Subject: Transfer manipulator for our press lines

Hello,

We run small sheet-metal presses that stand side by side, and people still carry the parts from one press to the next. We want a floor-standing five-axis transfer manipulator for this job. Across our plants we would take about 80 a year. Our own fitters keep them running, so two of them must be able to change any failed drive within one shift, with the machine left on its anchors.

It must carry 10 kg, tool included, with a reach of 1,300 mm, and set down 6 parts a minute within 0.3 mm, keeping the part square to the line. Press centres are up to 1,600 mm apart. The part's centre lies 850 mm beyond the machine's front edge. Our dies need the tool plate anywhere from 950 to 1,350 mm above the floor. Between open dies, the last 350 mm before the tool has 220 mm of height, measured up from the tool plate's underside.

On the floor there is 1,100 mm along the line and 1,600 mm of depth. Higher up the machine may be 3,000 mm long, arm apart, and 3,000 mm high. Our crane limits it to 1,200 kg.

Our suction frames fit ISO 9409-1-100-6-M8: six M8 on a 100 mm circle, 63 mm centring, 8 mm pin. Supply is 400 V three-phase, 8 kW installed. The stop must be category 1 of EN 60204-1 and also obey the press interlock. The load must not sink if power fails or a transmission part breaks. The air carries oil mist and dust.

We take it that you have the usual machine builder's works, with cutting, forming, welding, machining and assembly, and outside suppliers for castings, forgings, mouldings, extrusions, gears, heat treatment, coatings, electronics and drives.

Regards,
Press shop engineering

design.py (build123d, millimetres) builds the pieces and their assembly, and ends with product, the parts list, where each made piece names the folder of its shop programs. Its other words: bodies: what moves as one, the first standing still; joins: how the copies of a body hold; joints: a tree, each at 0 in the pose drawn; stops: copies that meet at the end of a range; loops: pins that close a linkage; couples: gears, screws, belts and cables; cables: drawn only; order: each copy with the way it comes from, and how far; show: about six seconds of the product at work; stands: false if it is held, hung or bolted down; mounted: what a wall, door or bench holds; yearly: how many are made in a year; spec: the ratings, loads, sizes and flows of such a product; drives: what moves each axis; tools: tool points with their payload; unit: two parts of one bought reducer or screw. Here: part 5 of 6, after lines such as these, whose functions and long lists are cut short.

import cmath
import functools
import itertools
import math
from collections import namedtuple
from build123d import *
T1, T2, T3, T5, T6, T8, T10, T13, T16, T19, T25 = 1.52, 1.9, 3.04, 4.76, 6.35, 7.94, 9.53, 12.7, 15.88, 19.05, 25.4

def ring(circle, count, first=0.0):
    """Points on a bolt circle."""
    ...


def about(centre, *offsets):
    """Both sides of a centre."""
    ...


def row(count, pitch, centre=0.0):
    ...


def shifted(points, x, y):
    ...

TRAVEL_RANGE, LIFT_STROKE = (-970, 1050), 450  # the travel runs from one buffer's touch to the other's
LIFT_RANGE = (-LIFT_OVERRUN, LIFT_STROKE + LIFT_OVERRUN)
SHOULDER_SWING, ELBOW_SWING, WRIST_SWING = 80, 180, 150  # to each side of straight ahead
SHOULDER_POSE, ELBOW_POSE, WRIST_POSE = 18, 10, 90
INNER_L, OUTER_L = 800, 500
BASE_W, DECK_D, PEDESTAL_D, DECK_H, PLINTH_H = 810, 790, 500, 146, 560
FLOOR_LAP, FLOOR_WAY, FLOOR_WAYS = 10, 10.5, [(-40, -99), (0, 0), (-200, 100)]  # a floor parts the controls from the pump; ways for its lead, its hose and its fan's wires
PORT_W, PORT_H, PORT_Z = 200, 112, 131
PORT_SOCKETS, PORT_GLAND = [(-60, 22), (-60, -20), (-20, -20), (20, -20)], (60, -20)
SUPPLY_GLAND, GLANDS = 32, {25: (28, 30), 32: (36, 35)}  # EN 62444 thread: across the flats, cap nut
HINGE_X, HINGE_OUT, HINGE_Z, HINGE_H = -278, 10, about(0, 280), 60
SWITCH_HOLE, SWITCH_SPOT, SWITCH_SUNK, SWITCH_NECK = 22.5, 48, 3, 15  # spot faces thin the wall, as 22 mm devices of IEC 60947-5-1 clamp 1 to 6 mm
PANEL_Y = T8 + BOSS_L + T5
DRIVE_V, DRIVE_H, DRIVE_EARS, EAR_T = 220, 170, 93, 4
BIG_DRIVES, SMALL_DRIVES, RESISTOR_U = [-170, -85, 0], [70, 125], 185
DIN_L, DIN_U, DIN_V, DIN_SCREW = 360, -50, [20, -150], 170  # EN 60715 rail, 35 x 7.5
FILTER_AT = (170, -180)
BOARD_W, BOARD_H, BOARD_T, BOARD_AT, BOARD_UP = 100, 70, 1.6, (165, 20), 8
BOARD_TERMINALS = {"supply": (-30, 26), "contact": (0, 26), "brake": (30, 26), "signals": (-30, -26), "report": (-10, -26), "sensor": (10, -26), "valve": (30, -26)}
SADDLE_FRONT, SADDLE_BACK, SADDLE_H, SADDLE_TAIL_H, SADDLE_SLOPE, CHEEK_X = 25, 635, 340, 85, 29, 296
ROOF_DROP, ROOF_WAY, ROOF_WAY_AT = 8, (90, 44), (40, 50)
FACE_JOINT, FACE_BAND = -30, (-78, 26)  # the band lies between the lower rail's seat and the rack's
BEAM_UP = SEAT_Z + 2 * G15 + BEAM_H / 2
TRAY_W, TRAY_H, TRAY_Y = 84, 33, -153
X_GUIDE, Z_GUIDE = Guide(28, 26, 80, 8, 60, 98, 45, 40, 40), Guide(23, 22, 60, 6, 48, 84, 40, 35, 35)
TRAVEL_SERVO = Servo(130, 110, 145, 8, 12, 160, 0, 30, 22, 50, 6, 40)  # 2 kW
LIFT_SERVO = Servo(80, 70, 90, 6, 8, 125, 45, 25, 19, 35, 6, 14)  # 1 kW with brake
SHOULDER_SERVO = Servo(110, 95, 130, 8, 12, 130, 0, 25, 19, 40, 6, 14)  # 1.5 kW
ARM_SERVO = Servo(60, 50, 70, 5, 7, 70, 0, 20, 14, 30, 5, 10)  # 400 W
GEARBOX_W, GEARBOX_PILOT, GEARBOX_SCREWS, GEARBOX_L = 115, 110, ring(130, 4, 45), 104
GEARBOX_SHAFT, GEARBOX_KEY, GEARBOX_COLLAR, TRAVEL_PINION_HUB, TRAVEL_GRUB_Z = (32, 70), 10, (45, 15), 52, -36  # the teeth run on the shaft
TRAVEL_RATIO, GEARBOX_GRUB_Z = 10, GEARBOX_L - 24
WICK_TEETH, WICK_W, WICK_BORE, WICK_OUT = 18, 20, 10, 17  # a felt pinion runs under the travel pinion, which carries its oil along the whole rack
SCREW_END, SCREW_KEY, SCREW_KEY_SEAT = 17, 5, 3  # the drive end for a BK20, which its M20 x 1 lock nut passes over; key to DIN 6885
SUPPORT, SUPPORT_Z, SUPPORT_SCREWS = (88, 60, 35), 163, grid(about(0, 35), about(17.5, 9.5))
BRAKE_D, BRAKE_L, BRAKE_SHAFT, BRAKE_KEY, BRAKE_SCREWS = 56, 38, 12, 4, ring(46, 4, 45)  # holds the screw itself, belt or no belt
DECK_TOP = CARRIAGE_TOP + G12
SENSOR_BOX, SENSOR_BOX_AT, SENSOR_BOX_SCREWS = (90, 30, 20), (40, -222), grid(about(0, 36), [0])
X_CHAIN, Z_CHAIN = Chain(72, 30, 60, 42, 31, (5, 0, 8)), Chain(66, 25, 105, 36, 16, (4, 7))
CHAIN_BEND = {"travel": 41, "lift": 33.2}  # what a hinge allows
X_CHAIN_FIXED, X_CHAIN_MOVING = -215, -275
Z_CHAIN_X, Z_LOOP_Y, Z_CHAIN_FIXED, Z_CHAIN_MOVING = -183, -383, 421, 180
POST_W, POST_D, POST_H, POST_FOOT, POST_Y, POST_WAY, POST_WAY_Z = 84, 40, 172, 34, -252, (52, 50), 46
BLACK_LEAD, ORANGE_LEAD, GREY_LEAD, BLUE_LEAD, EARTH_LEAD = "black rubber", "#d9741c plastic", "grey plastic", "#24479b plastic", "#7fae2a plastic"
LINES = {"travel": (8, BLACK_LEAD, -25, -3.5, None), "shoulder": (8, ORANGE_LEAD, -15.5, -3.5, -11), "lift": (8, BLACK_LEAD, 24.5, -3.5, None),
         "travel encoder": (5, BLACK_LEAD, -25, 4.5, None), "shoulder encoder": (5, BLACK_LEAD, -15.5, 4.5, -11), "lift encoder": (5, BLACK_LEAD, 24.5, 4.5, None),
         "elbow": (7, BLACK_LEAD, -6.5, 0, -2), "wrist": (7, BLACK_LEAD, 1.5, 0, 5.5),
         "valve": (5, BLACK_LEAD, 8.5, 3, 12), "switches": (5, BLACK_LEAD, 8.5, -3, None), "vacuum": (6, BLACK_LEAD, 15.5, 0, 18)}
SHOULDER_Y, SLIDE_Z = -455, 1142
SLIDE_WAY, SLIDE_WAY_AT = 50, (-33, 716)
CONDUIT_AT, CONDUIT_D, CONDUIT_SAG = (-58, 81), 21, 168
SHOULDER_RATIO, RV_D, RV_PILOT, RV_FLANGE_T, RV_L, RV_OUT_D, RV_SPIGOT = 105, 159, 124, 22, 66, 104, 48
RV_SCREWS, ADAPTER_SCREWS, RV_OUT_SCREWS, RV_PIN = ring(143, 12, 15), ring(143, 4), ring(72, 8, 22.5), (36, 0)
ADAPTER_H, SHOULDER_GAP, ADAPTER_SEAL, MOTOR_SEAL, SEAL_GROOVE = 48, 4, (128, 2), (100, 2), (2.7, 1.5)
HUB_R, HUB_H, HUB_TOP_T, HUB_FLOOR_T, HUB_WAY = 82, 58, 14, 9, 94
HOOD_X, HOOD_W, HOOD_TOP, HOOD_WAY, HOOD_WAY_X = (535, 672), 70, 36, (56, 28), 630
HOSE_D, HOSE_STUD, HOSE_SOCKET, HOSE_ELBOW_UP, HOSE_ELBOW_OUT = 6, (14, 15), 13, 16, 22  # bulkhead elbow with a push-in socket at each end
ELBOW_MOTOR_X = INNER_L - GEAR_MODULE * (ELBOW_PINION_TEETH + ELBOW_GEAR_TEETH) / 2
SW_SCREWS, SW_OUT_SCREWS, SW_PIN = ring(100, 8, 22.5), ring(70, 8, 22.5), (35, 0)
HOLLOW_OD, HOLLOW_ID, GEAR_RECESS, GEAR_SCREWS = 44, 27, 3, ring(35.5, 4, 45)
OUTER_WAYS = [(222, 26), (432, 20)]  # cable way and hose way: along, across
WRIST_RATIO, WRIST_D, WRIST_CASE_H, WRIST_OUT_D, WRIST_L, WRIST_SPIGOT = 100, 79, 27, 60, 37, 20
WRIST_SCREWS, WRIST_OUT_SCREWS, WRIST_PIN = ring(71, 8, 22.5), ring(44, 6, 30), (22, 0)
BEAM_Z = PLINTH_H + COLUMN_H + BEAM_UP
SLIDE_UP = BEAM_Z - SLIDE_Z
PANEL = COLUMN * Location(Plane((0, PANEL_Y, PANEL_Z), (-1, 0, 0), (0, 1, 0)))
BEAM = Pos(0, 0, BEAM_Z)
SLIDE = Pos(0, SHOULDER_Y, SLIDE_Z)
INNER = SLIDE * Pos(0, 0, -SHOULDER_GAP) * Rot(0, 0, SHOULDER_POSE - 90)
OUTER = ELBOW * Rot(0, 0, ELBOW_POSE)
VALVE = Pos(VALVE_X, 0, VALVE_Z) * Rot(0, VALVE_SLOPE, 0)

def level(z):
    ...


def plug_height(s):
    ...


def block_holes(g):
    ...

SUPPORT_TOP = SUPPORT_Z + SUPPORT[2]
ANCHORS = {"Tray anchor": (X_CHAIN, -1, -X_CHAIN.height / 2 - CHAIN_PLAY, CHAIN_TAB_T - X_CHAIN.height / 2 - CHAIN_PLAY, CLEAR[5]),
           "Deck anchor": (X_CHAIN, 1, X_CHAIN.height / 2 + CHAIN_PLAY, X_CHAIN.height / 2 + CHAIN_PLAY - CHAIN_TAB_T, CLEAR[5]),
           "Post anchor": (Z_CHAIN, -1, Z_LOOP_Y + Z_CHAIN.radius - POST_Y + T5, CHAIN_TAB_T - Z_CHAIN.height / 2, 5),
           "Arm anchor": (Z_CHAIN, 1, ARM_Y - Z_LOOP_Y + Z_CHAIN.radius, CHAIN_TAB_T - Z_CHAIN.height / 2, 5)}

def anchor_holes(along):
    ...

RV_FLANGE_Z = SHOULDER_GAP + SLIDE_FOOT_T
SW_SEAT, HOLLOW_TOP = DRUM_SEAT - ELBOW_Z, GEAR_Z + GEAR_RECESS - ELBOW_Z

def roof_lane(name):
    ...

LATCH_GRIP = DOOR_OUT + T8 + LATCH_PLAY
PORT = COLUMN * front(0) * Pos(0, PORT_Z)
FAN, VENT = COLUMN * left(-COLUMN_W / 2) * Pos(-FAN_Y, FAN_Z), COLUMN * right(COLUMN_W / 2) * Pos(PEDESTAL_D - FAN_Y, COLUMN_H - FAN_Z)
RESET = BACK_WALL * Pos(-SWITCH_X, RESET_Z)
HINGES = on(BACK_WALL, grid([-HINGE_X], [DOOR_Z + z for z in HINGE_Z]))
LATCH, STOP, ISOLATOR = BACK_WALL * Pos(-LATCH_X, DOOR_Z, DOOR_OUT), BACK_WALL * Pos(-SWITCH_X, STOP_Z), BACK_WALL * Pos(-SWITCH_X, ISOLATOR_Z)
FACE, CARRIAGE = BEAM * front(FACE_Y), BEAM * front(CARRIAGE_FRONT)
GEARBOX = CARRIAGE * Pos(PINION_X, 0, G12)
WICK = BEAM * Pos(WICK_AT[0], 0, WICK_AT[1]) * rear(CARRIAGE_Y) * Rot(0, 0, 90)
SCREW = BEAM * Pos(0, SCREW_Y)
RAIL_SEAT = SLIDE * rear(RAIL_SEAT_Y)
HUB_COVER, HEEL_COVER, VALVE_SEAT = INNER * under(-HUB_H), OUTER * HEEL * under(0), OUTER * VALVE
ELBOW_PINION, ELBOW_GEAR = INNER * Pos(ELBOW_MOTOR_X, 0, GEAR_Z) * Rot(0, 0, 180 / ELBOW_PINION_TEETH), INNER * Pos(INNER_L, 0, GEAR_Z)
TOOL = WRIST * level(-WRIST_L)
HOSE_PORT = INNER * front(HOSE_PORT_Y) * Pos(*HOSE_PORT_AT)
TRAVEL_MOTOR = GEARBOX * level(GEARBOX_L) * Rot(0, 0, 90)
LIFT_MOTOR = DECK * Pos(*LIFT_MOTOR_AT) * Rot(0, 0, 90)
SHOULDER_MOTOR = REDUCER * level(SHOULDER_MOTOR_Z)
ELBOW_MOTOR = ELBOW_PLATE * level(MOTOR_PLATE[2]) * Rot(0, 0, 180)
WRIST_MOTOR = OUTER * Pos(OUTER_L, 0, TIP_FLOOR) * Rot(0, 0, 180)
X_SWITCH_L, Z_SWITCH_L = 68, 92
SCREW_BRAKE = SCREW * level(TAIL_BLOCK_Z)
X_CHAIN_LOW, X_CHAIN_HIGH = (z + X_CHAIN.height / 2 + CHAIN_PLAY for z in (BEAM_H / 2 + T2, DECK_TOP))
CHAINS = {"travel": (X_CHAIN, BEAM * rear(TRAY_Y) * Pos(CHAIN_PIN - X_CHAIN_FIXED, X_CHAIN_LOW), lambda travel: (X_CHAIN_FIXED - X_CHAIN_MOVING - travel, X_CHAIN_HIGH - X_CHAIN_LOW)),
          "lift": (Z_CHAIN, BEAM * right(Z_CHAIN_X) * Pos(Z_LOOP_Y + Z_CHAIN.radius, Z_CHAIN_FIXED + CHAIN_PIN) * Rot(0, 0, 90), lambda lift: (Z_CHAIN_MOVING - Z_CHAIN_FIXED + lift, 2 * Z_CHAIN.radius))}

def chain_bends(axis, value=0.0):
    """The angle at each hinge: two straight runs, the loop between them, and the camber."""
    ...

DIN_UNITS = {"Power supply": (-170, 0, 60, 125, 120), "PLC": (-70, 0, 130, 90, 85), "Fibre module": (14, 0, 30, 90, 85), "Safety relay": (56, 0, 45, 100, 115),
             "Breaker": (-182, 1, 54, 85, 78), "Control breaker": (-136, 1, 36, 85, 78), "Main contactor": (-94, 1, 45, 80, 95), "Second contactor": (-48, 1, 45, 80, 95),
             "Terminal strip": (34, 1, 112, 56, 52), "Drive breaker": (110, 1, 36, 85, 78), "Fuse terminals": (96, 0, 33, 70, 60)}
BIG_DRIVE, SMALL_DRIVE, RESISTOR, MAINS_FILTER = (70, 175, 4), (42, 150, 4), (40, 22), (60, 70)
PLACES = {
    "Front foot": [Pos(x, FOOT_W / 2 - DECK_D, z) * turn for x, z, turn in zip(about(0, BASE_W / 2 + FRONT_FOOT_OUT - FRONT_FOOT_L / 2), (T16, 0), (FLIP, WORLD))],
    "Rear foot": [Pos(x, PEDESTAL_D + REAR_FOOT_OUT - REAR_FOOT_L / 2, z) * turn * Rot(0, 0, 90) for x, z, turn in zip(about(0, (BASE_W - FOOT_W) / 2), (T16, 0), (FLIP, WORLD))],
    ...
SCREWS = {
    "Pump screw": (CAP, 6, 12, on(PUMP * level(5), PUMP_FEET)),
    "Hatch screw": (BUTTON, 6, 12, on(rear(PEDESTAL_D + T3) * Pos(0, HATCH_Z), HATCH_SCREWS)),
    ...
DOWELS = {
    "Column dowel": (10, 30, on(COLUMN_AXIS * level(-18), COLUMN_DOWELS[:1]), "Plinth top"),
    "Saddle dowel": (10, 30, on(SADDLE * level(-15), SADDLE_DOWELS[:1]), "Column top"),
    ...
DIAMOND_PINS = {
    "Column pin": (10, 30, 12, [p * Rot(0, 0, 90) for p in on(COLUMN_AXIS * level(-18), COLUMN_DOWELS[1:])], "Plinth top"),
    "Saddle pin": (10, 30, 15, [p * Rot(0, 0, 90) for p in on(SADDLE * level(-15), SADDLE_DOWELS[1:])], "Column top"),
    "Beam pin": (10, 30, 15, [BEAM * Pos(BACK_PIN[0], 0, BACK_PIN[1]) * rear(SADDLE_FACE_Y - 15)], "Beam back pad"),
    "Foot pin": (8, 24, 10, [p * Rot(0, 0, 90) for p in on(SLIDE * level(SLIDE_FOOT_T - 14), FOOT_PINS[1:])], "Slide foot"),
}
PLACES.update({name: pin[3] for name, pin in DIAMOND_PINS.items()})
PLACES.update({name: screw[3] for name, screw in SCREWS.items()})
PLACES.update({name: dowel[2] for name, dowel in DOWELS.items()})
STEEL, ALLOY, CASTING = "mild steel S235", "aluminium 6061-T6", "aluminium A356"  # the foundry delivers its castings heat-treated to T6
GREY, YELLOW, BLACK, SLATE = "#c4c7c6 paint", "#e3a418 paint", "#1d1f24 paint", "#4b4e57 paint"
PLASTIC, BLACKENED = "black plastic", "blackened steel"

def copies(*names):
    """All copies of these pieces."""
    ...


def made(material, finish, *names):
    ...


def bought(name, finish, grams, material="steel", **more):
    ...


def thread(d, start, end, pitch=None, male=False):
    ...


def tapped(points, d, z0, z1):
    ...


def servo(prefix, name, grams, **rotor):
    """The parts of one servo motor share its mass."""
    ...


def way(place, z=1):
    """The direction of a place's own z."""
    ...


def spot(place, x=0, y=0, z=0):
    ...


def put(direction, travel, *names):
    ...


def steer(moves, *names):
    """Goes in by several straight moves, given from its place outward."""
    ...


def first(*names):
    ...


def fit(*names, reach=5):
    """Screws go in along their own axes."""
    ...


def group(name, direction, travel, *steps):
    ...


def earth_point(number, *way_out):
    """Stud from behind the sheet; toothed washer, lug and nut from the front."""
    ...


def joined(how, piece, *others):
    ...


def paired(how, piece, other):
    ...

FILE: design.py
def servo_parts(prefix, number=1):
    return [f"{prefix} {part}-{number}" for part in ("motor", "stator", "encoder", "brake") if f"{prefix} {part}" in PLACES]


ABOVE, BELOW, AHEAD, BEHIND, LEFT, RIGHT = (0, 0, 1), (0, 0, -1), (0, -1, 0), (0, 1, 0), (-1, 0, 0), (1, 0, 0)
X_GUIDE_NAME, Z_GUIDE_NAME = "profile rail guide size 30, rail 2500 long, blocks with oil cartridges", "profile rail guide size 25, rail 780 long, blocks with oil cartridges"
GEARBOX_NAME = "planetary gearbox 115 mm 10:1, 3 arcmin, 230 N m, shaft 32 x 70 for 6.7 kN radial"
WICK_NAME = "felt oiling pinion module 2, 18 teeth, 20 wide, on an M8 spindle with oil inlet"
BALL_SCREW_NAME, SUPPORT_NAME = "ball screw 25 x 10 C5, flanged nut with oil cartridge", "BK20 support with paired angular contact bearings"
RV_NAME = "cycloidal reducer size 42, 105:1, 412 N m, with main bearings and lip seal"
ELBOW_NAME = "hollow strain wave reducer size 25, 50:1, 51 N m, with crossed roller bearing and lip seals"
WRIST_NAME = "strain wave reducer size 17, 100:1, 31 N m, with crossed roller bearing and lip seal"
LIFT_SERVO_NAME = "AC servo motor 400 V 1 kW, 3.18 N m at 3000 rpm, 80 mm flange, absolute encoder, holding brake"
BRAKE_NAME = "spring-applied holding brake 56 mm, 3 N m, 24 V 12 W, with a floating disc"
VALVE_NAME = "3/2 vacuum solenoid valve 24 V 3 W with flanged-on PNP vacuum switch, the part sensor"

PIECES = {
    **made(STEEL, GREY, "Front foot", "Rear foot", "Middle pad", "Base side", "Plinth front", "Plinth back", "Pump shelf", "Deck front", "Deck rib", "Deck plate",
           "Plinth top", "Plinth hatch", "Column flange", "Column floor", "Column front", "Column side", "Column back", "Column top", "Gusset", "Panel boss", "Door",
           "Seat tube", "Seat cap", "Seat plate", "Chain post", "Chain arm"),
    **made(STEEL, YELLOW, "Saddle base", "Saddle cheek", "Saddle roof", "Saddle face", "Beam tube", "Beam face", "Right beam face", "Beam back pad", "Beam sole", "Beam cap", "Beam stub",
           "End plate", "Slide front", "Slide left side", "Slide right side", "Slide back", "Slide foot", "Foot lug", "Slide lid", "Hub cover"),
    **made(STEEL, BLACK, "Connector plate", "Heel cover", "Belt guard", "Pulley guard", "Pinion guard", "Housing front", "Housing side", "Housing back"),
    **made(STEEL, SLATE, "Chain tray"),
    **made(STEEL, "zinc steel", "Control panel", "Latch cam", "Tool disc"),
    **made(STEEL, BLACKENED, "Buffer block", "Striker", "Carriage plate", "Mesh plate", "Riser", "Tail block", "Nut block", "Carriage deck", "Motor plate"),
    **made(ALLOY, "black anodised aluminium", "Shoulder adapter", "Tray post", "Cable tube"),
    **made(CASTING, YELLOW, "Inner link", "Outer link"),
    **made("steel C45", "steel", "Elbow pinion", "Elbow gear"),
    **made("PA12", "#8b8890 paint", "Cable hood"),
    **made("PA12", YELLOW, "Valve cover"),
    **made("FR4", "green", "Interface board"),
    **made(STEEL, BLACKENED, "Shoulder stop"),
    **{name: {"bought": f"{standard} M{size}x{length}", "finish": "zinc steel" if "Saddle" in name else BLACKENED} for name, (standard, size, length, _) in SCREWS.items()},
    **{name: {"bought": f"ISO2338 {d}x{length}"} for name, (d, length, *_) in DOWELS.items()},
    **{name: bought(f"diamond locating pin {d} m6 x {length}, hardened and ground", "steel", round(0.005 * d * d * length)) for name, (d, length, *_) in DIAMOND_PINS.items()},
    **servo("Travel", "AC servo motor 400 V 2 kW, 6.37 N m at 3000 rpm, 5000 rpm at most, 130 mm flange, absolute encoder", 8500),
    **servo("Lift", LIFT_SERVO_NAME, 2900),
    "Lift brake": bought(LIFT_SERVO_NAME, BLACK, 800),
    **servo("Shoulder", "AC servo motor 400 V 1.5 kW, 4.77 N m at 3000 rpm, 110 mm flange, absolute encoder", 5600,
            threads=tapped([(0, 0)], 6, -SHOULDER_SERVO.shaft_l, 16 - SHOULDER_SERVO.shaft_l)),
    **servo("Arm", "AC servo motor 230 V 400 W, 1.27 N m at 3000 rpm, 5000 rpm at most, 60 mm flange, absolute encoder", 1150),
    "Travel rail": bought(X_GUIDE_NAME, "steel", 11200),
    "Travel block": bought(X_GUIDE_NAME, BLACKENED, 880, threads=tapped(block_holes(X_GUIDE), 8, X_GUIDE.block_h, X_GUIDE.block_h - 10)),
    "Lift rail": bought(Z_GUIDE_NAME, "steel", 2500),
    "Lift block": bought(Z_GUIDE_NAME, BLACKENED, 510, threads=tapped(block_holes(Z_GUIDE), 6, Z_GUIDE.block_h, Z_GUIDE.block_h - 8)),
    "Rack": bought("gear rack module 2, 24 x 24, induction-hardened, 336 teeth cut from a 3 m length", "steel", 8400),
    "Travel pinion": bought("spur pinion module 2, 30 teeth, bore 32 keyed, hardened and ground", "steel", 690, threads=[thread(8, (0, TRAVEL_PINION_HUB / 2, TRAVEL_GRUB_Z), (0, GEARBOX_SHAFT[0] / 2, TRAVEL_GRUB_Z))]),
    "Gearbox case": bought(GEARBOX_NAME, "#6f716c paint", 4700, threads=tapped(GEARBOX_SCREWS, 8, 0, 18) + tapped(ring(TRAVEL_SERVO.circle, 4, 45), 8, GEARBOX_L, GEARBOX_L - 16)),
    "Gearbox output": bought(GEARBOX_NAME, "steel", 2500),
    "Gearbox input": bought(GEARBOX_NAME, "steel", 400, threads=[thread(6, (0, 20, GEARBOX_GRUB_Z), (0, TRAVEL_SERVO.shaft / 2, GEARBOX_GRUB_Z))]),
    "Ball screw": bought(BALL_SCREW_NAME, "steel", 2350, threads=[thread(20, (0, 0, SUPPORT_TOP + 14), (0, 0, SUPPORT_TOP), 1, True)]),
    "Screw key": bought("parallel key DIN 6885 A 5 x 5 x 25", "steel", 5),
    "Ball nut": bought(BALL_SCREW_NAME, "steel", 600),
    "Support housing": bought(SUPPORT_NAME, BLACKENED, 1050),
    "Support bearings": bought(SUPPORT_NAME, "steel", 200),
    "Lock nut": bought("precision lock nut M20x1", BLACKENED, 45, threads=[thread(20, (0, 0, 0), (0, 0, 10), 1)]),
    "Tail inner ring": {"bought": "BEARING 6003"},
    "Tail outer ring": {"bought": "BEARING 6003"},
    "Lift buffer": bought("polyurethane buffer ring 29 x 40 x 20, 90 Shore A", "black rubber", 14, "TPU"),
    "Screw brake": bought(BRAKE_NAME, BLACKENED, 460),
    "Brake disc": bought(BRAKE_NAME, "steel", 70),
    "Buffer pad": bought("polyurethane bumper pad 76 x 36 x 12, 90 Shore A", "dark grey rubber", 39, "TPU"),
    "Wick spindle": bought(WICK_NAME, "steel", 38, threads=[thread(8, (0, 0, 0), (0, 0, -12), male=True)]),
    "Rack wick": bought(WICK_NAME, "dark grey felt", 7, "felt"),
    "Screw pulley": bought("timing pulley HTD 5M 24 teeth, 15 wide, bore 17 keyed", "aluminium", 75, "aluminium", threads=[thread(5, (0, 16, 17), (0, SCREW_END / 2, 17))]),
    "Pulley": bought("timing pulley HTD 5M 24 teeth, 15 wide, bore 19 keyed", "aluminium", 70, "aluminium", threads=[thread(5, (0, 16, 17), (0, LIFT_SERVO.shaft / 2, 17))]),
    "Lift belt": bought("timing belt HTD 400-5M-15", "black rubber", 25, "rubber CR"),
    "Shoulder case": bought(RV_NAME, BLACKENED, 2300, threads=tapped(RV_SCREWS + ADAPTER_SCREWS, 6, RV_FLANGE_Z, RV_FLANGE_Z + RV_FLANGE_T)),
    "Shoulder output": bought(RV_NAME, BLACKENED, 3800, threads=tapped(RV_OUT_SCREWS, 10, 0, 19) + tapped([(0, 0)], 8, -4, 6)),
    "Shoulder input": bought(RV_NAME, "steel", 200),
    "Stop pad": bought("polyurethane bumper pad 30 x 18 x 4, 90 Shore A", "black rubber", 3, "TPU"),
    "Hub washer": {"bought": "ISO7089 M10", "finish": BLACKENED},
    "Heel washer": {"bought": "ISO7089 M6", "finish": BLACKENED},
    "Adapter seal": {"bought": "ORING {}x{}".format(*ADAPTER_SEAL), "material": "rubber NBR"},
    "Motor seal": {"bought": "ORING {}x{}".format(*MOTOR_SEAL), "material": "rubber NBR"},
    "Elbow case": bought(ELBOW_NAME, BLACKENED, 750),
    "Elbow output": bought(ELBOW_NAME, "steel", 600, threads=tapped(SW_OUT_SCREWS, 6, 0, 12)),
    "Elbow wave generator": bought(ELBOW_NAME, "steel", 450, threads=tapped(GEAR_SCREWS, 3, HOLLOW_TOP, HOLLOW_TOP - 9)),
    "Wrist case": bought(WRIST_NAME, BLACKENED, 340),
    "Wrist output": bought(WRIST_NAME, BLACKENED, 260, threads=tapped(WRIST_OUT_SCREWS, 4, 0, 10)),
    "Wrist wave generator": bought(WRIST_NAME, "steel", 80, threads=[thread(4, (0, 13, WRIST_L + 8), (0, ARM_SERVO.shaft / 2, WRIST_L + 8))]),
    "Travel link": bought("drag chain link 22 x 60, R60, pitch 42", PLASTIC, 26, "PA6-GF30"),
    "Lift link": bought("drag chain link 17 x 54, R63, pitch 36", PLASTIC, 19, "PA6-GF30"),
    **{name: bought(f"drag chain end bracket {c.width}, " + ("with pins" if along > 0 else "with eyes") + " and cable clamp", PLASTIC, 25, "PA6-GF30",
                    threads=[thread(5, (x, face, z), (x, back, z)) for x, z in anchor_holes(along) if hole == 5]) for name, (c, along, face, back, hole) in ANCHORS.items()},
    "Travel switch": bought("inductive proximity switch M12 x 68, flush, range 2 mm, 24 V, PNP", "nickel", 30, "brass", threads=[thread(12, (0, 0, 0), (0, 0, X_SWITCH_L), 1, True)]),
    "Lift switch": bought("inductive proximity switch M12 x 92, flush, range 2 mm, 24 V, PNP", "nickel", 38, "brass", threads=[thread(12, (0, 0, 0), (0, 0, Z_SWITCH_L), 1, True)]),
    "Switch nut": bought("thin nut M12x1", "nickel", 4, "brass", threads=[thread(12, (0, 0, 0), (0, 0, 4), 1)]),
    "Oiler": bought("spring-loaded lubricator 60 ml with metering block", "aluminium", 220, "aluminium"),
    "Sensor box": bought("passive sensor distributor 24 V, 4 x M8", PLASTIC, 70, "PBT-GF30"),
    "Vacuum pump": bought("oil-free piston vacuum pump 230 V 320 W with check valve", "aluminium", 6500, "aluminium"),
    "Vacuum valve": bought(VALVE_NAME, PLASTIC, 90, "aluminium"),
    "Vacuum switch": bought(VALVE_NAME, "white plastic", 35, "PBT-GF30"),
    "Hose elbow": bought("swivel bulkhead elbow M14x1, push-in at both ends for 6 mm hose", PLASTIC, 25, "PBT-GF30", threads=[thread(HOSE_STUD[0], (0, 0, 0), (0, 0, -HOSE_STUD[1]), 1, True)]),
    "Hose grommet": bought("rubber plug grommet 20, bore 10", "black rubber", 3, "rubber NBR"),
    "Hose coupler": bought("straight push-in coupler for 6 mm hose", PLASTIC, 4, "PBT-GF30"),
    "Tube seal": bought("rotary lip seal 24 x 32 x 4", "black rubber", 3, "rubber NBR"),
    "Housing trim": bought("rubber edge trim", "black rubber", 9, "rubber EPDM"),
    "Supply gland": bought("cable gland M32x1.5 with a two-hole insert", PLASTIC, 35, "PA6", threads=[thread(SUPPLY_GLAND, (0, 0, 0), (0, 0, -9), 1.5, True)]),
    "Conduit gland": bought("swivel conduit gland M25x1.5", PLASTIC, 18, "PA6", threads=[thread(25, (0, 0, 0), (0, 0, -9), 1.5, True)]),
    "Post trim": bought("rubber edge trim", "black rubber", 10, "rubber EPDM"),
    "Socket": bought("keyed panel socket M20x1.5, 5 poles, 24 V 5 A", "nickel", 28, "brass", threads=[thread(20, (0, 0, 0), (0, 0, -14), 1.5, True)]),
    "Window trim": bought("rubber edge trim", "black rubber", 40, "rubber EPDM"),
    "Slide grommet": bought("rubber grommet 50", "black rubber", 8, "rubber EPDM"),
    "Roof grommet": bought("split cable entry 90 x 44, IP54, with a sealing hole for each line", "black rubber", 25, "rubber NBR"),
    "Floor grommet": bought("rubber grommet 6.5", "black rubber", 1, "rubber NBR"),
    "Oil grommet": bought("rubber grommet 4.5", "black rubber", 0.3, "rubber NBR"),
    "Door gasket": bought("self-adhesive foam gasket 14 x 3", "black rubber", 20, "foam"),
    "Seat plug": bought("rectangular blanking plug 32 x 38", PLASTIC, 6, "HDPE"),
    "Fan": bought("fan 92 x 25, 24 V 4 W, blowing outward", PLASTIC, 100, "PBT-GF30"),
    "Fan guard": bought("wire finger guard 92", "chrome", 20),
    "Air filter": bought("inlet filter grille 92 with a G3 mat", PLASTIC, 45, "ABS"),
    "Wall leaf": bought("cabinet hinge 60 x 94", BLACK, 70, "zinc"),
    "Door leaf": bought("cabinet hinge 60 x 94", BLACK, 60, "zinc"),
    "Latch barrel": bought("quarter-turn cabinet latch with wave spring", "chrome", 25, "zinc", threads=[thread(19, (0, 0, 0), (0, 0, 0.1 - LATCH_GRIP), 1, True)]),
    "Latch spindle": bought("quarter-turn cabinet latch with wave spring", "chrome", 12, "zinc", threads=tapped([(0, 0)], 5, 0.2 - LATCH_GRIP - T3, -4)),
    "Latch nut": bought("thin nut M19x1", "zinc steel", 8, threads=[thread(19, (0, 0, 0), (0, 0, 5), 1)]),
    "Stop button": bought("emergency stop head 22 mm", "red plastic", 40, "PA6", threads=[thread(22, (0, 0, 0), (0, 0, -SWITCH_NECK), 1.5, True)]),
    "Stop contacts": bought("emergency stop contact block, 2 NC, 24 V 3 A", PLASTIC, 30, "PA6", threads=[thread(22, (0, 0, 0), (0, 0, 12), 1.5)]),
    "Reset button": bought("flush push button head 22 mm", BLUE_LEAD, 20, "PA6", threads=[thread(22, (0, 0, 0), (0, 0, -SWITCH_NECK), 1.5, True)]),
    "Reset contacts": bought("push button contact block, 1 NO, 24 V 3 A", PLASTIC, 25, "PA6", threads=[thread(22, (0, 0, 0), (0, 0, 12), 1.5)]),
    "Isolator handle": bought("isolator handle 22 mm, lockable", "red plastic", 45, "PA6", threads=[thread(22, (0, 0, 0), (0, 0, -SWITCH_NECK), 1.5, True)]),
    "Isolator": bought("isolator switch 3 poles 400 V 25 A", PLASTIC, 110, "PA6", threads=[thread(22, (0, 0, 0), (0, 0, 12), 1.5)]),
    "Large drive": bought("servo drive 400 V 2 kW, 18 A peak, quick stop, dynamic brake, safe torque off, encoder battery", "#2c2e33 plastic", 1700, "PC-ABS V0"),
    "Small drive": bought("servo drive 230 V 400 W, 10 A peak, built-in braking resistor 100 ohm 40 W, quick stop, dynamic brake, safe torque off, encoder battery", "#2c2e33 plastic", 800, "PC-ABS V0"),
    "Braking resistor": bought("braking resistor 50 ohm 300 W with thermal switch", "aluminium", 400, "aluminium"),
    "Mains filter": bought("mains filter 3 phases and neutral, 400 V 20 A", "zinc steel", 1100),
    "Top hat rail": bought("top hat rail EN 60715 35 x 7.5", "zinc steel", 110),
    "Power supply": bought("power supply 24 V 10 A, rail clip", "aluminium", 900, "aluminium"),
    "PLC": bought("motion PLC 24 V, 16 inputs, 16 outputs, rail clip", "light grey plastic", 450, "PC-ABS V0"),
    "Fibre module": bought("optical fibre link module 24 V, rail clip", "light grey plastic", 130, "PC-ABS V0"),
    "Safety relay": bought("two-channel safety relay 24 V with monitored reset, 2 instant and 4 off-delayed contacts (0.5 s) of 6 A, rail clip", "yellow plastic", 300, "PC-ABS V0"),
    "Breaker": bought("circuit breaker 3 poles 400 V C20, rail clip", "white plastic", 350, "PA6-GF30 V0"),
    "Control breaker": bought("circuit breaker 2 poles 230 V C6, rail clip", "white plastic", 230, "PA6-GF30 V0"),
    "Drive breaker": bought("circuit breaker 2 poles 230 V C10 for the small drives, rail clip", "white plastic", 230, "PA6-GF30 V0"),
    "Fuse terminals": bought("fuse terminals 24 V: PLC 3 A, stop circuit 3 A, fan 0.5 A, rail clip", "grey plastic", 60, "PA6-GF30 V0"),
    "Main contactor": bought("contactor 400 V 25 A, coil 24 V, mirror contact, rail clip", "grey plastic", 480, "PA6-GF30 V0"),
    "Second contactor": bought("contactor 400 V 25 A, coil 24 V, mirror contact, rail clip, second channel", "grey plastic", 480, "PA6-GF30 V0"),
    "Terminal strip": bought("terminal strip 4 mm2, 400 V 32 A, rail clip", "grey plastic", 220, "PA6-GF30 V0"),
    "Earth washer": bought("toothed lock washer DIN 6797 A 6.4", "zinc steel", 0.3),
    "Earth lug": bought("ring cable lug DIN 46234 6-6 for the earth wire", "nickel", 2, "copper"),
    "Earth nut": {"bought": "ISO4032 M6", "finish": "zinc steel"},
    "Door leaf nut": {"bought": "ISO4032 M5", "finish": "zinc steel"},
    "Chain arm nut": {"bought": "ISO4032 M6", "finish": BLACKENED},
    "Board spacer": bought("hexagon spacer M3x8, male and female", "brass", 2, "brass", threads=[thread(3, (0, 0, 0), (0, 0, -6), male=True), *tapped([(0, 0)], 3, BOARD_UP, 2)]),
}

CHAIN_ENDS = {"travel": ("frame", "carriage"), "lift": ("carriage", "slide")}


def chain_bodies(axis):
    return [f"{axis} chain {k + 1}" for k in range(CHAINS[axis][0].links)]


BODIES = {
    "frame": [],
    "door": copies("Door", "Door gasket", "Door leaf", "Door leaf screw", "Door leaf nut", "Latch barrel", "Latch nut", "Earth stud-3", "Earth washer-3", "Earth lug-3", "Earth nut-3"),
    "latch": copies("Latch spindle", "Latch cam", "Cam screw"),
    "carriage": copies("Carriage plate", "Travel block", "Travel block screw", "Mesh plate", "Mesh screw", "Gearbox case", "Gearbox screw", *servo_parts("Travel"),
                       "Travel motor screw", "Travel switch", "Lift switch", "Switch nut", "Riser", "Riser screw", "Riser pin", "Lift block", "Lift block screw", "Support housing",
                       "Support screw", "Tail block", "Tail screw", "Tail outer ring", "Lift belt", "Carriage deck", "Deck screw", *servo_parts("Lift"), "Lift motor screw",
                       "Oiler", "Oiler screw", "Sensor box", "Sensor box screw", "Chain post", "Post screw", "Post anchor screw", "Deck anchor screw", "Deck anchor", "Post anchor",
                       "Belt guard", "Belt guard screw", "Pulley guard", "Pulley guard screw", "Pinion guard", "Pinion guard screw", "Oil grommet", "Post trim",
                       "Housing front", "Housing side", "Housing back", "Housing trim", "Housing front screw", "Housing back screw",
                       "Striker", "Striker screw", "Wick spindle", "Lift buffer", "Screw brake", "Brake screw"),
    "travel pinion": copies("Travel pinion", "Gearbox output", "Pinion screw"),
    "rack wick": copies("Rack wick"),
    "travel rotor": copies("Travel rotor", "Gearbox input", "Gearbox grub"),
    "lift screw": copies("Ball screw", "Screw key", "Support bearings", "Lock nut", "Tail inner ring", "Brake disc", "Screw pulley", "Pulley grub-1"),
    "lift rotor": copies("Lift rotor", "Pulley", "Pulley grub-2"),
    "slide": copies("Slide front", "Slide left side", "Slide right side", "Slide back", "Slide foot", "Foot lug", "Foot screw", "Foot bolt", "Foot dowel", "Foot pin",
                    "Shoulder stop", "Stop pad", "Stop screw", "Shoulder fill plug", "Slide lid", "Lid screw", "Window trim", "Slide grommet", "Chain arm", "Chain arm screw", "Chain arm nut", "Arm anchor", "Arm anchor screw",
                    "Lift rail", "Lift rail screw", "Lift dog", "Ball nut", "Nut block", "Nut screw", "Nut block screw", "Conduit gland-1", "Shoulder case", "Shoulder case screw",
                    "Adapter seal", "Motor seal", "Shoulder adapter", "Adapter screw", *servo_parts("Shoulder"), "Shoulder motor screw"),
    "shoulder rotor": copies("Shoulder rotor", "Shoulder input", "Input gear screw"),
    "inner link": copies("Inner link", "Shoulder output", "Shoulder drain plug", "Elbow grease plug", "Hub washer", "Hub bolt", "Hub pin", "Hub cover", "Hub cover screw", "Conduit gland-2", "Hose elbow", "Cable hood", "Hood screw",
                         "Motor plate", "Motor plate screw", *servo_parts("Arm"), "Elbow motor screw", "Elbow case", "Elbow case screw", "Cable tube"),
    "elbow shaft": copies("Elbow wave generator", "Elbow gear", "Gear screw"),
    "elbow rotor": copies("Arm rotor-1", "Elbow pinion", "Pinion grub"),
    "outer link": copies("Outer link", "Elbow output", "Tube seal", "Hose grommet", "Hose coupler", "Heel washer", "Heel bolt", "Heel pin", "Heel cover", "Heel cover screw", "Vacuum valve", "Valve screw", "Vacuum switch",
                         "Sensor screw", "Valve cover", "Valve cover screw", *servo_parts("Arm", 2), "Wrist motor screw", "Wrist case", "Wrist case screw"),
    "wrist rotor": copies("Arm rotor-2", "Wrist wave generator", "Wrist grub"),
    "tool": copies("Tool disc", "Wrist output", "Disc screw", "Disc pin"),
    **{body: [copy] for axis in CHAINS for body, copy in zip(chain_bodies(axis), copies(f"{axis.title()} link"))},
}

# The frame's welds are MAG fillets, and the seams of base, column and slide are ground flush; the carriage housing's corners are TIG-welded.
# Base, column, saddle, beam and slide are stress-relieved at 600 C and straightened before their mating faces are milled. The beam lies across the mill's table and is moved along once;
# the column, too tall for it, goes to a jobbing shop's boring mill. Each plate's program cuts it as if it lay on the table
# Cut edges of plates that are too large to tumble are broken 0.3 on the belt sander before they are welded or coated; they are drawn sharp
JOINS = [
    *paired("weld", "Base side", "Front foot"), *paired("weld", "Base side", "Rear foot"), *paired("weld", "Base side", "Middle pad"),
    *joined("weld", "Base side", "Plinth front", "Plinth back", "Deck front", "Deck plate", "Plinth top"),
    *joined("weld", "Plinth front", "Pump shelf", "Deck rib", "Deck plate", "Plinth top"), *joined("weld", "Plinth back", "Pump shelf", "Plinth top"),
    *joined("weld", "Deck front", "Deck rib", "Deck plate", "Front foot"), *joined("weld", "Deck plate", "Deck rib"),
    *joined("weld", "Column flange", "Column floor", "Column front", "Column side", "Column back", "Gusset"), *joined("weld", "Column top", "Column front", "Column side", "Column back"),
    *joined("weld", "Column side", "Column front", "Column back"), *joined("weld", "Column front", "Panel boss"),
    *joined("weld", "Column side-1", *copies("Gusset")[:3]), *joined("weld", "Column side-2", *copies("Gusset")[3:]),
    *joined("weld", "Saddle cheek", "Saddle base", "Saddle face", "Saddle roof", "Seat tube", "Seat plate"), *joined("weld", "Saddle roof", "Saddle base", "Saddle face"),
    *joined("weld", "Seat tube", "Seat cap", "Seat plate"), *joined("weld", "Saddle face", "Seat plate"),
    *joined("weld", "Beam tube", "Beam face", "Right beam face", "Beam back pad", "Beam sole", "Beam cap"), *joined("weld", "Beam face", "Right beam face"),
    *joined("weld", "Beam stub", "Beam cap-1", "End plate"),
    *[join for side, lug in zip(("Slide left side", "Slide right side"), copies("Foot lug")) for join in joined("weld", side, "Slide front", "Slide back", lug)], *joined("weld", "Slide front", "Foot lug"),
    *joined("weld", "Housing front", "Housing side", "Housing back"), *joined("weld", "Housing back", "Housing side"),
    *[[copy, "Right beam face-1" if pin[-1] == "Beam face" and place.position.X > FACE_JOINT else f"{pin[-1]}-1", "press"]
      for name, pin in {**DOWELS, **DIAMOND_PINS}.items() if pin[-1] for copy, place in zip(copies(name), PLACES[name])],
    *[join for name, unit in DIN_UNITS.items() for join in joined("clamp", name, f"Top hat rail-{unit[1] + 1}")],
    *paired("snap", "Seat plug", "Seat cap"), *joined("snap", "Saddle roof", "Roof grommet"), *joined("snap", "Slide front", "Window trim"), *joined("snap", "Slide left side", "Slide grommet"),
    *joined("snap", "Chain post", "Post trim"), *joined("snap", "Housing back", "Housing trim"), *joined("snap", "Column floor", "Floor grommet"), *joined("snap", "Pinion guard", "Oil grommet"),
    *joined("press", "Ball screw", "Tail inner ring"), *joined("press", "Inner link", "Cable tube"), *joined("press", "Elbow output", "Tube seal"),
    *joined("press", "Outer link", "Hose grommet"), *joined("press", "Hose grommet", "Hose coupler"),
    *joined("glue", "Tail block", "Lift buffer-1"), *joined("glue", "Support housing", "Lift buffer-2"), *joined("glue", "Door", "Door gasket"),
    *paired("glue", "Buffer block", "Buffer pad"), *paired("glue", "Shoulder stop", "Stop pad"),
]


def hinge(name, on_body, place, span=None, moves=None, **more):
    return {"name": name, "type": "hinge", "on": on_body, "moves": moves or name, "at": spot(place), "axis": way(place), **({"range": list(span)} if span else {}), **more}


JOINTS = [
    {"name": "travel", "type": "slide", "on": "frame", "moves": "carriage", "at": spot(CARRIAGE), "axis": list(RIGHT), "range": list(TRAVEL_RANGE)},
    {"name": "lift", "type": "slide", "on": "carriage", "moves": "slide", "at": spot(RAIL_SEAT, 0, SLIDE_UP), "axis": list(ABOVE), "range": list(LIFT_RANGE)},
    hinge("shoulder", "slide", INNER, about(-SHOULDER_POSE, SHOULDER_SWING), "inner link"),
    hinge("elbow", "inner link", OUTER, about(-ELBOW_POSE, ELBOW_SWING), "outer link"),
    hinge("wrist", "outer link", TOOL, about(-WRIST_POSE, WRIST_SWING), "tool"),
    hinge("travel pinion", "carriage", GEARBOX), hinge("travel rotor", "carriage", TRAVEL_MOTOR), hinge("rack wick", "carriage", WICK * level(WICK_OUT + WICK_W / 2)),
    hinge("lift screw", "carriage", SCREW * level(SUPPORT_Z)), hinge("lift rotor", "carriage", LIFT_MOTOR),
    hinge("shoulder rotor", "slide", SHOULDER_MOTOR),
    hinge("elbow shaft", "inner link", ELBOW_GEAR), hinge("elbow rotor", "inner link", ELBOW_MOTOR),
    hinge("wrist rotor", "outer link", WRIST_MOTOR),
    hinge("door", "frame", HINGES[0] * level(HINGE_OUT) * Rot(-90, 0, 0), (0, 110), after={"latch": 90}, holds_by="hand"),  # it swings on until the leaves meet
    hinge("latch", "door", LATCH, holds_by=["Latch spindle-1", "Latch barrel-1"]),  # a stop inside the latch leaves it a quarter turn
    *[hinge(body, before, place, (round(-bend - 0.01, 2), round(CHAIN_BEND[axis] - bend + 0.01, 2)), limp=True) for axis, ends in CHAIN_ENDS.items()
      for body, before, place, bend in zip(chain_bodies(axis), [ends[0], *chain_bodies(axis)], PLACES[f"{axis.title()} link"], chain_bends(axis))],
]

ORDER = [
    first("Front foot", "Rear foot", "Middle pad"), put(ABOVE, 100, "Base side"), put(ABOVE, 600, "Plinth front"), put(BEHIND, 100, "Plinth back"),
    put(ABOVE, 450, "Pump shelf"), put(AHEAD, 50, "Deck front"), put(ABOVE, 150, "Deck rib"), put(ABOVE, 50, "Deck plate"), put(ABOVE, 50, "Plinth top"),
    put(ABOVE, 450, "Vacuum pump"), *fit("Pump screw"), put(BEHIND, 30, "Plinth hatch"), *fit("Hatch screw"),
    put(BEHIND, 30, "Fan-2"), put(BEHIND, 30, "Fan guard-2"), put(BEHIND, 40, *copies("Fan screw")[4:]), put(ABOVE, 30, "Column dowel", "Column pin"),
    *group("column", ABOVE, 60, first("Column flange"), put(ABOVE, 20, "Column floor"), put(ABOVE, 50, "Column front"), put(BEHIND, 50, "Panel boss"), put(ABOVE, 1000, "Column side"),
           put(BEHIND, 50, "Column back"), put(ABOVE, 50, "Column top"), put(ABOVE, 900, "Gusset")),
    *fit("Column bolt"), steer([(0, 0, 250), (0, 400, 0)], "Floor grommet"), put(AHEAD, 30, "Connector plate"), *fit("Port screw"), put(AHEAD, 30, "Socket", "Supply gland"),
    put(LEFT, 30, "Fan-1"), put(LEFT, 30, "Fan guard-1"), put(LEFT, 40, *copies("Fan screw")[:4]), put(RIGHT, 30, "Air filter"), *fit("Filter screw"),
    put(BEHIND, 30, "Stop button", "Reset button", "Isolator handle"), steer([(0, -15, 0), (-120, 0, 0), (0, 150, 0)], "Stop contacts", "Reset contacts", "Isolator"),
    *group("controls", BEHIND, 480, first("Control panel"), put(BEHIND, 20, "Top hat rail"), *fit("Top hat screw"), put(BEHIND, 20, "Large drive", "Small drive", "Braking resistor", "Mains filter"),
           *fit("Drive screw"), put(RIGHT, DIN_L + 10, *DIN_UNITS), put(BEHIND, 20, "Board spacer"), put(BEHIND, 20, "Interface board"), *fit("Board screw"), *earth_point(1)),
    *fit("Panel bolt"), *earth_point(2, (200, 0, 0), (0, 100, 0)),
    {"group": "door", "steps": [first("Door"), put(AHEAD, 20, "Door gasket"), put(BEHIND, 30, "Latch barrel", "Latch spindle"), put(AHEAD, 20, "Latch nut"), put(AHEAD, 20, "Latch cam"), *fit("Cam screw"), *earth_point(3),
                                put(BEHIND, 20, "Door leaf", "Wall leaf"), *fit("Door leaf screw"), put(AHEAD, 10, "Door leaf nut")]},
    steer([(-17, 0, 0), (0, 60, 0)], "@door"), *fit("Wall leaf screw"), put(ABOVE, 30, "Saddle dowel", "Saddle pin"),
    *group("saddle", ABOVE, 60, first("Saddle base"), put(ABOVE, 50, "Saddle cheek"), put(AHEAD, 200, "Seat plate"), put(AHEAD, 200, "Seat tube"), put(LEFT, 30, "Seat cap-1"),
           put(RIGHT, 30, "Seat cap-2"), put(ABOVE, 300, "Saddle face"), put(ABOVE, 350, "Saddle roof")),
    *fit("Saddle bolt", "Saddle blanking screw"), put(LEFT, 20, "Seat plug-1"), put(RIGHT, 20, "Seat plug-2"), put(ABOVE, 20, "Roof grommet"),
    *group("beam", AHEAD, 120, first("Beam tube"), put(LEFT, 30, "Beam cap-1"), put(RIGHT, 30, "Beam cap-2"), put(BEHIND, 30, "Beam back pad"), put(BELOW, 30, "Beam sole"),
           put(LEFT, 30, "Beam stub"), put(LEFT, 30, "End plate"), put(AHEAD, 30, "Beam face"), put(AHEAD, 30, "Right beam face"), put(BEHIND, 30, "Beam pin"), put(AHEAD, 30, "Rail pin", "Rack pin"),
           put(AHEAD, 40, "Travel rail", "Rack"), *fit("Travel rail screw", "Rack screw", "Travel dog")),
    *fit("Back bolt", "Seat bolt"), put(ABOVE, 60, "Tray post"), put(ABOVE, 60, "Chain tray-1"), put(ABOVE, 60, "Chain tray-2"), *fit("Tray screw", "Tray post screw"),
    put(RIGHT, 1500, "Travel block"), *group("carriage plate", AHEAD, 60, first("Carriage plate"), put(BEHIND, 20, "Pinion guard"), *fit("Pinion guard screw"), put(RIGHT, 10, "Oil grommet"),
           put(BEHIND, 20, "Wick spindle", "Rack wick"), put(BEHIND, 20, "Striker"), *fit("Striker screw")),
    *fit("Travel block screw"), put(AHEAD, 40, "Buffer block"), *fit("Buffer screw"), put(RIGHT, 10, "Buffer pad-1"), put(LEFT, 10, "Buffer pad-2"),
    put(AHEAD, 70, "Travel switch"), put(AHEAD, 40, "Lift switch"), put(AHEAD, 70, "Switch nut"),
    *group("travel drive", AHEAD, 90, first("Gearbox case", "Gearbox output", "Gearbox input"), put(BEHIND, 60, "Mesh plate"), *fit("Gearbox screw"), put(BEHIND, 60, "Travel pinion"),
           *fit("Pinion screw")),
    *fit("Mesh screw"), put(AHEAD, 60, *servo_parts("Travel"), "Travel rotor"), *fit("Travel motor screw"), *fit("Gearbox grub", reach=90), put(AHEAD, 30, "Riser pin"),
    *group("left riser", AHEAD, 40, first("Riser-1"), put(AHEAD, 30, "Lift block-3", "Lift block-4"), put(BEHIND, 30, *copies("Lift block screw")[:8])),
    *group("right riser", AHEAD, 40, first("Riser-2"), put(AHEAD, 30, "Lift block-1", "Lift block-2"), put(BEHIND, 30, *copies("Lift block screw")[8:])),
    *fit("Riser screw"),
    *group("ball screw", AHEAD, 120, first("Ball screw", "Ball nut"), put(ABOVE, 660, "Nut block"), *fit("Nut screw"), put(BELOW, 95, "Lift buffer-1"), put(ABOVE, 120, "Lift buffer-2"),
           put(BELOW, 75, "Tail block"), put(BELOW, 45, "Tail inner ring", "Tail outer ring"), put(BELOW, 30, "Screw brake", "Brake disc"), *fit("Brake screw"), put(ABOVE, 100, "Support housing", "Support bearings"), put(ABOVE, 60, "Lock nut"),
           put(RIGHT, 20, "Screw key"), put(ABOVE, 40, "Screw pulley"), put(way(PLACES["Pulley grub"][0]), 12, "Pulley grub-1")),
    *fit("Support screw", "Tail screw"), put(ABOVE, 30, "Carriage deck"), *fit("Deck screw"),
    *group("lift motor", ABOVE, 60, first(*servo_parts("Lift"), "Lift rotor"), put(BELOW, 40, "Pulley"), put(way(PLACES["Pulley grub"][1]), 12, "Pulley grub-2")),
    *fit("Lift motor screw"), {"put": copies("Lift belt"), "in_place": "wound"},  # looped over the pulleys before the motor drops into its pilot
    put(BELOW, 40, "Belt guard"), put(ABOVE, 70, "Pulley guard"), *fit("Belt guard screw", "Pulley guard screw"), put(LEFT, 100, "Oiler"), *fit("Oiler screw"), put(ABOVE, 30, "Chain post", "Sensor box"), *fit("Post screw", "Sensor box screw"), put(BEHIND, 10, "Post trim"),
    *group("housing", ABOVE, 300, first("Housing front"), put(BEHIND, 150, "Housing side"), put(BEHIND, 20, "Housing back"), put(BEHIND, 10, "Housing trim")), *fit("Housing front screw", "Housing back screw"),
    *group("slide", ABOVE, 820, first("Slide front"), put(BEHIND, 60, "Foot lug"), put(LEFT, 30, "Slide left side"), put(RIGHT, 30, "Slide right side"), put(BEHIND, 30, "Slide back"), put(BEHIND, 30, "Lift rail"),
           *fit("Lift rail screw", "Lift dog")),
    *fit("Nut block screw"),
    *group("shoulder drive", BELOW, 260, first("Slide foot"), put(ABOVE, 20, "Foot dowel", "Foot pin"), put(ABOVE, 40, "Shoulder case", "Shoulder output"), *fit("Shoulder case screw", "Shoulder drain plug"),
           put(ABOVE, 40, "Adapter seal"), put(ABOVE, 40, "Shoulder adapter"), *fit("Adapter screw", "Shoulder fill plug"), put(ABOVE, 20, "Motor seal"),
           *group("shoulder motor", ABOVE, 100, first(*servo_parts("Shoulder"), "Shoulder rotor"), put(BELOW, 50, "Shoulder input"), *fit("Input gear screw")),
           *fit("Shoulder motor screw")),

    *fit("Foot screw", "Foot bolt", reach=15), put(BELOW, 20, "Conduit gland-1"), put(BELOW, 20, "Shoulder stop"), *fit("Stop screw"), put(AHEAD, 10, "Stop pad"),
    put(AHEAD, 20, "Window trim"), put(LEFT, 8, "Slide grommet"), put(LEFT, 30, "Chain arm"), *fit("Chain arm screw"), put(RIGHT, 10, "Chain arm nut"),
    *group("inner link", BELOW, 30, first("Inner link"), put(ABOVE, 30, "Hub pin"),
           *group("elbow reducer", BELOW, 90, first("Elbow case", "Elbow output", "Elbow wave generator"), put(ABOVE, 20, "Elbow gear"), *fit("Gear screw")),
           *fit("Elbow case screw"), put(ABOVE, 100, "Cable tube"), put(BELOW, 15, "Tube seal"),
           *group("elbow motor", ABOVE, 40, first(*servo_parts("Arm"), "Arm rotor-1"), put(BELOW, 40, "Motor plate"), *fit("Elbow motor screw"), put(BELOW, 40, "Elbow pinion"), *fit("Pinion grub")),
           *fit("Motor plate screw"), put(way(HOSE_PORT), 20, "Hose elbow"), *fit("Elbow grease plug")),
    put(BELOW, 60, "Hub washer"), *fit("Hub bolt", reach=100),
    *group("outer link", BELOW, 20, first("Outer link"), put(ABOVE, 30, "Heel pin"),
           *group("wrist motor", ABOVE, 70, first(*servo_parts("Arm", 2), "Arm rotor-2"), put(BELOW, 40, "Wrist wave generator"), *fit("Wrist grub")),
           *fit("Wrist motor screw"), put(BELOW, 30, "Wrist case", "Wrist output"), *fit("Wrist case screw"), put(way(VALVE_SEAT), 30, "Vacuum valve", "Vacuum switch"), *fit("Valve screw", "Sensor screw"),
           put(BELOW, 15, "Hose grommet"), put(BELOW, 30, "Hose coupler")),
    put(BELOW, 60, "Heel washer"), *fit("Heel bolt"), *group("tool disc", BELOW, 20, first("Tool disc"), put(ABOVE, 20, "Disc pin")), *fit("Disc screw"),
    steer([(-120, 0, 0), (0, 0, 200)], "Tray anchor"), put(ABOVE, 60, "Deck anchor"), put(ABOVE, 120, "Post anchor"), put(ABOVE, 260, "Arm anchor"),
    *fit("Tray anchor screw", "Deck anchor screw", "Post anchor screw", "Arm anchor screw"),
    *[{"put": [link], "in_place": "opened"} for link in copies("Travel link", "Lift link")],  # the cheeks are sprung over the pins
    put(BELOW, 20, "Hub cover"), *fit("Hub cover screw"), put(BELOW, 20, "Conduit gland-2"), put(way(HEEL_COVER), 20, "Heel cover"), *fit("Heel cover screw"),
    steer([(0, 0, 14), (-30, 0, 0), (0, 0, 60)], "Cable hood"), *fit("Hood screw"), put(way(VALVE_SEAT), 60, "Valve cover"), *fit("Valve cover screw"), put(ABOVE, 170, "Slide lid"), *fit("Lid screw"),
]

# ======== Cables and hoses
def leg(body, place, radius, *points):
    """A stretch on one body: straight between the points, round the corners at the radius."""
    corners = [(place * Pos(*p)).position for p in points]
    ways = [(b - a).normalized() for a, b in zip(corners, corners[1:])]
    marks = [(corners[0], ways[0])]
    for corner, before, after in zip(corners[1:], ways, ways[1:]):
        tangent = radius * math.tan(math.radians(before.get_angle(after)) / 2)
        marks += [(corner - before * tangent, before), (corner + after * tangent, after)]
    marks.append((corners[-1], ways[-1]))
    marks = [mark for mark, following in zip(marks, marks[1:]) if (following[0] - mark[0]).dot(mark[1]) > 3] + marks[-1:]
    return [[body, [round(v, 2) for v in at], [round(v, 4) for v in heading]] for at, heading in marks]


def cable(d, finish, *legs):
    return {"d": d, "finish": finish, "through": [mark for stretch in legs for mark in stretch]}


def in_chain(axis, lane, up=0):
    middle = CHAINS[axis][0].pitch / 2
    return [leg(body, link, 0, (middle - 1, up, lane), (middle, up, lane))[-1] for body, link in zip(chain_bodies(axis), PLACES[f"{axis.title()} link"])]


def terminal(name, number, side):
    """A screw terminal on the upper (1) or lower (-1) side of a rail device, in the panel's frame."""
    u, rail, width, height, depth = DIN_UNITS[name]
    return u + row(int(width // 11), 10)[number], DIN_V[rail] + side * (height / 2 - 8), depth - 18


def drive_socket(axis, number):
    """From below: supply, safe torque off, bus, motor."""
    return [*BIG_DRIVES, *SMALL_DRIVES][axis], DRIVE_V + row(4, 40, -15)[number], (BIG_DRIVE if axis < len(BIG_DRIVES) else SMALL_DRIVE)[1] + 10


def within(frame, place):
    return tuple((frame.inverse() * place).position)


def on_panel(place, x=0, y=0, z=0):
    return within(PANEL, place * Pos(x, y, z))


def wire(d, finish, start, end, over):
    """Panel wiring: out from one terminal, across at the height over, and in at the other."""
    return cable(d, finish, leg("frame", PANEL, 3.3 * d, start, (*start[:2], over), (*end[:2], over), end))


# across the conduit and the inner link; across the cable tube; side of the elbow motor
ARM_LANES = {"elbow": (-3, 0, None, None), "wrist": (3, -4.5, (0, -4.5), -52), "valve": (3, 4, (-4, 3.5), 39), "vacuum": (None, 10, (3.5, 4), 46)}
RISER_Y, OVER_TRAY = 290, 182
BOARD_PLUGS = {name: (BOARD_AT[0] + u, BOARD_AT[1] + v, BOARD_UP + BOARD_T + 10) for name, (u, v) in BOARD_TERMINALS.items()}


def line(name, *legs):
    return cable(*LINES[name][:2], *legs)


def up_the_column(name, *start):
    """From points on the panel through the column's top, the saddle's roof, the tray and the travel chain to the carriage's deck."""
    d, _, lane, up, _ = LINES[name]
    (x, y), roof, low = shifted([roof_lane(name)], *ROOF_WAY_AT)[0], SADDLE_H - BEAM_UP, X_CHAIN_LOW + up
    start = [(PANEL * Pos(*p)).position - Vector(0, 0, BEAM_Z) for p in start]
    return leg("frame", BEAM, 36, *start, (x, RISER_Y + 2 * up, -BEAM_UP - 50), (x, RISER_Y + 2 * up, -BEAM_UP + 70), (x, y, roof - 110), (x, y, OVER_TRAY + up),
               (x, TRAY_Y + lane, OVER_TRAY + up), (X_CHAIN_FIXED + 90, TRAY_Y + lane, low), (X_CHAIN_FIXED, TRAY_Y + lane, low)) + in_chain("travel", lane, up)


def from_drive(name, axis):
    u, v, z = drive_socket(axis, 3)
    v += 2 * LINES[name][3]
    return up_the_column(name, (u, v, z), (u, v, RISER_Y - PANEL_Y))


def on_deck(name, radius, *points):
    _, _, lane, up, _ = LINES[name]
    return leg("carriage", BEAM, radius, (X_CHAIN_MOVING + 10, TRAY_Y + lane, X_CHAIN_HIGH - up), *points)


def into_slide(name, *points):
    """Through the post's window, the lift chain and the slide's grommet, then along points inside the slide."""
    d, _, lane, up, across = LINES[name]
    x, window, back, fore = Z_CHAIN_X + across, DECK_TOP + POST_WAY_Z, Z_LOOP_Y + Z_CHAIN.radius - up, Z_LOOP_Y - Z_CHAIN.radius - SHOULDER_Y + up
    deck = on_deck(name, 3.2 * d, (x, TRAY_Y + lane, X_CHAIN_HIGH - up), (x, back, window), (x, back, Z_CHAIN_FIXED))
    z = SLIDE_WAY_AT[1] + across - 3
    return deck + in_chain("lift", across, up) + leg("slide", SLIDE, 3.2 * d, (x, fore, SLIDE_UP + Z_CHAIN_MOVING - 10), (x, fore, z), (across - 30, fore, z), (across - 30, fore, 600), *points)


def conduit_loop(x=0, y=0, top=-9):
    """The hanging loop from the slide's gland to the hub's, where it arrives at x and y of the inner link."""
    plane, span = SLIDE * Rot(0, 0, math.degrees(math.atan2(CONDUIT_AT[1], CONDUIT_AT[0]))), math.hypot(*CONDUIT_AT)
    inward, aside, hub = within(plane, HUB_COVER * Pos(x, -y, T5 + 9))
    marks = leg("slide", plane, span / 2 - inward, (span - inward, aside, top), (span - inward, aside, inward - CONDUIT_SAG), (inward, aside, inward - CONDUIT_SAG), (inward, aside, hub))
    return marks[:-1] + [["inner link", *marks[-1][1:]]]


def along_inner_link(name, *points):
    _, y, *_ = ARM_LANES[name]
    return [(440, y, -14), (HOOD_WAY_X - 14, y, -16), (HOOD_WAY_X + 14, y, 20), *points]


def into_arm(name, *points):
    """Down the slide, through the conduit and along the inner link to the hood."""
    x, y, *_ = ARM_LANES[name]
    return (into_slide(name, (CONDUIT_AT[0] + x, CONDUIT_AT[1] + y, 380), (CONDUIT_AT[0] + x, CONDUIT_AT[1] + y, 200)) + conduit_loop(x, y, 40)
            + leg("inner link", INNER, 3.1 * LINES[name][0], (x, y, -HUB_H), (x, y, -32), *along_inner_link(name, *points)))


def round_elbow_motor(name):
    _, y, (u, v), side = ARM_LANES[name]
    return (HOOD_X[1] + 4, y, 20), (ELBOW_MOTOR_X - 40, side, 27), (INNER_L + u, side, 28), (INNER_L + u, v, 28), (INNER_L + u, v, 0)


def along_outer_link(name, y, radius, *points):
    """From the cable tube in a bow of slack to the way in the link's top, and on along points under the valve cover."""
    (u, v), x = ARM_LANES[name][2], OUTER_WAYS[0][0]
    points = [(VALVE * Pos(*p)).position for p in points]
    return leg("outer link", OUTER, radius, (u, v, -3), (u, v, -27), (55, y - 28, -28), (125, y - 28, -31), (x - 50, y, -33), (x - 16, y, -34), (x + 9, y, -3), *points)


def plug_point(s, motor, side):
    """On the side of a motor's plug, as seen in the motor's frame."""
    return motor * Pos(s.flange / 2 + s.plug - 0.1 * s.flange if s.plug > 20 else s.flange / 2 + s.plug / 2 + 1, side[0] * 0.13 * s.flange, plug_height(s) + side[1] * 0.13 * s.flange)


def encoder_plug(s, motor, side):
    """On the side of an encoder's plug, as seen in the motor's frame."""
    return motor * Pos(s.flange / 2 + 0.3 * s.plug, side[0] * 0.36 * s.cap, s.body + s.brake + s.cap / 2 + side[1] * 0.36 * s.cap)


def encoder_lead(body, motor, s, d=3):
    """The encoder's pairs leave the motor cable at its plug."""
    out, z = s.flange / 2 + s.plug, s.body + s.brake + s.cap / 2
    return cable(d, BLACK_LEAD, leg(body, motor, 3.3 * d, (out, 0, plug_height(s)), (out + 4 * d, 0, plug_height(s)), (out + 4 * d, 0, z), (s.flange / 2 + 0.6 * s.plug, 0, z)))


def from_socket(number, end, over):
    u, v, z = on_panel(PORT, *PORT_SOCKETS[number], T5 - 14)
    return wire(4, GREY_LEAD, (u, v, z), end, over)


TRAVEL_PLUG, LIFT_PLUG = within(BEAM, plug_point(TRAVEL_SERVO, TRAVEL_MOTOR, (1, 0))), within(BEAM, plug_point(LIFT_SERVO, LIFT_MOTOR, (0, -1)))
SHOULDER_PLUG, ELBOW_PLUG = within(SLIDE, plug_point(SHOULDER_SERVO, SHOULDER_MOTOR, (1, 0))), within(INNER, plug_point(ARM_SERVO, ELBOW_MOTOR, (0, -1)))
WRIST_PLUG = plug_point(ARM_SERVO, WRIST_MOTOR, (0, -1))
TRAVEL_ENCODER, LIFT_ENCODER = within(BEAM, encoder_plug(TRAVEL_SERVO, TRAVEL_MOTOR, (1, 0))), within(BEAM, encoder_plug(LIFT_SERVO, LIFT_MOTOR, (1, 0)))
SHOULDER_ENCODER, BRAKE_END = within(SLIDE, encoder_plug(SHOULDER_SERVO, SHOULDER_MOTOR, (0, 1))), within(BEAM, SCREW_BRAKE * Pos(BRAKE_D / 2, 0, -BRAKE_L / 2))
GLAND_X, GLAND_Z = PORT_GLAND[0], PLINTH_H + PORT_Z + PORT_GLAND[1]
ISOLATOR_END, STOP_END, RESET_END, FAN_END = on_panel(ISOLATOR, z=-T8 - 60), on_panel(STOP, z=-T8 - 45), on_panel(RESET, z=-T8 - 45), on_panel(FAN)
FILTER_IN, FILTER_OUT = (FILTER_AT[0], FILTER_AT[1] - 70, MAINS_FILTER[1]), (FILTER_AT[0], FILTER_AT[1] + 70, MAINS_FILTER[1])
BOX_X, BOX_Y, BOX_Z = *SENSOR_BOX_AT, DECK_TOP + SENSOR_BOX[2] / 2
PUMP_LEAD, _, PUMP_FAN_LEAD = shifted(FLOOR_WAYS, 0, PEDESTAL_D / 2)
FAN_FEEDS = ((terminal("Power supply", 0, 1), BLACK_LEAD), (terminal("Fuse terminals", 2, 1), "red plastic"))
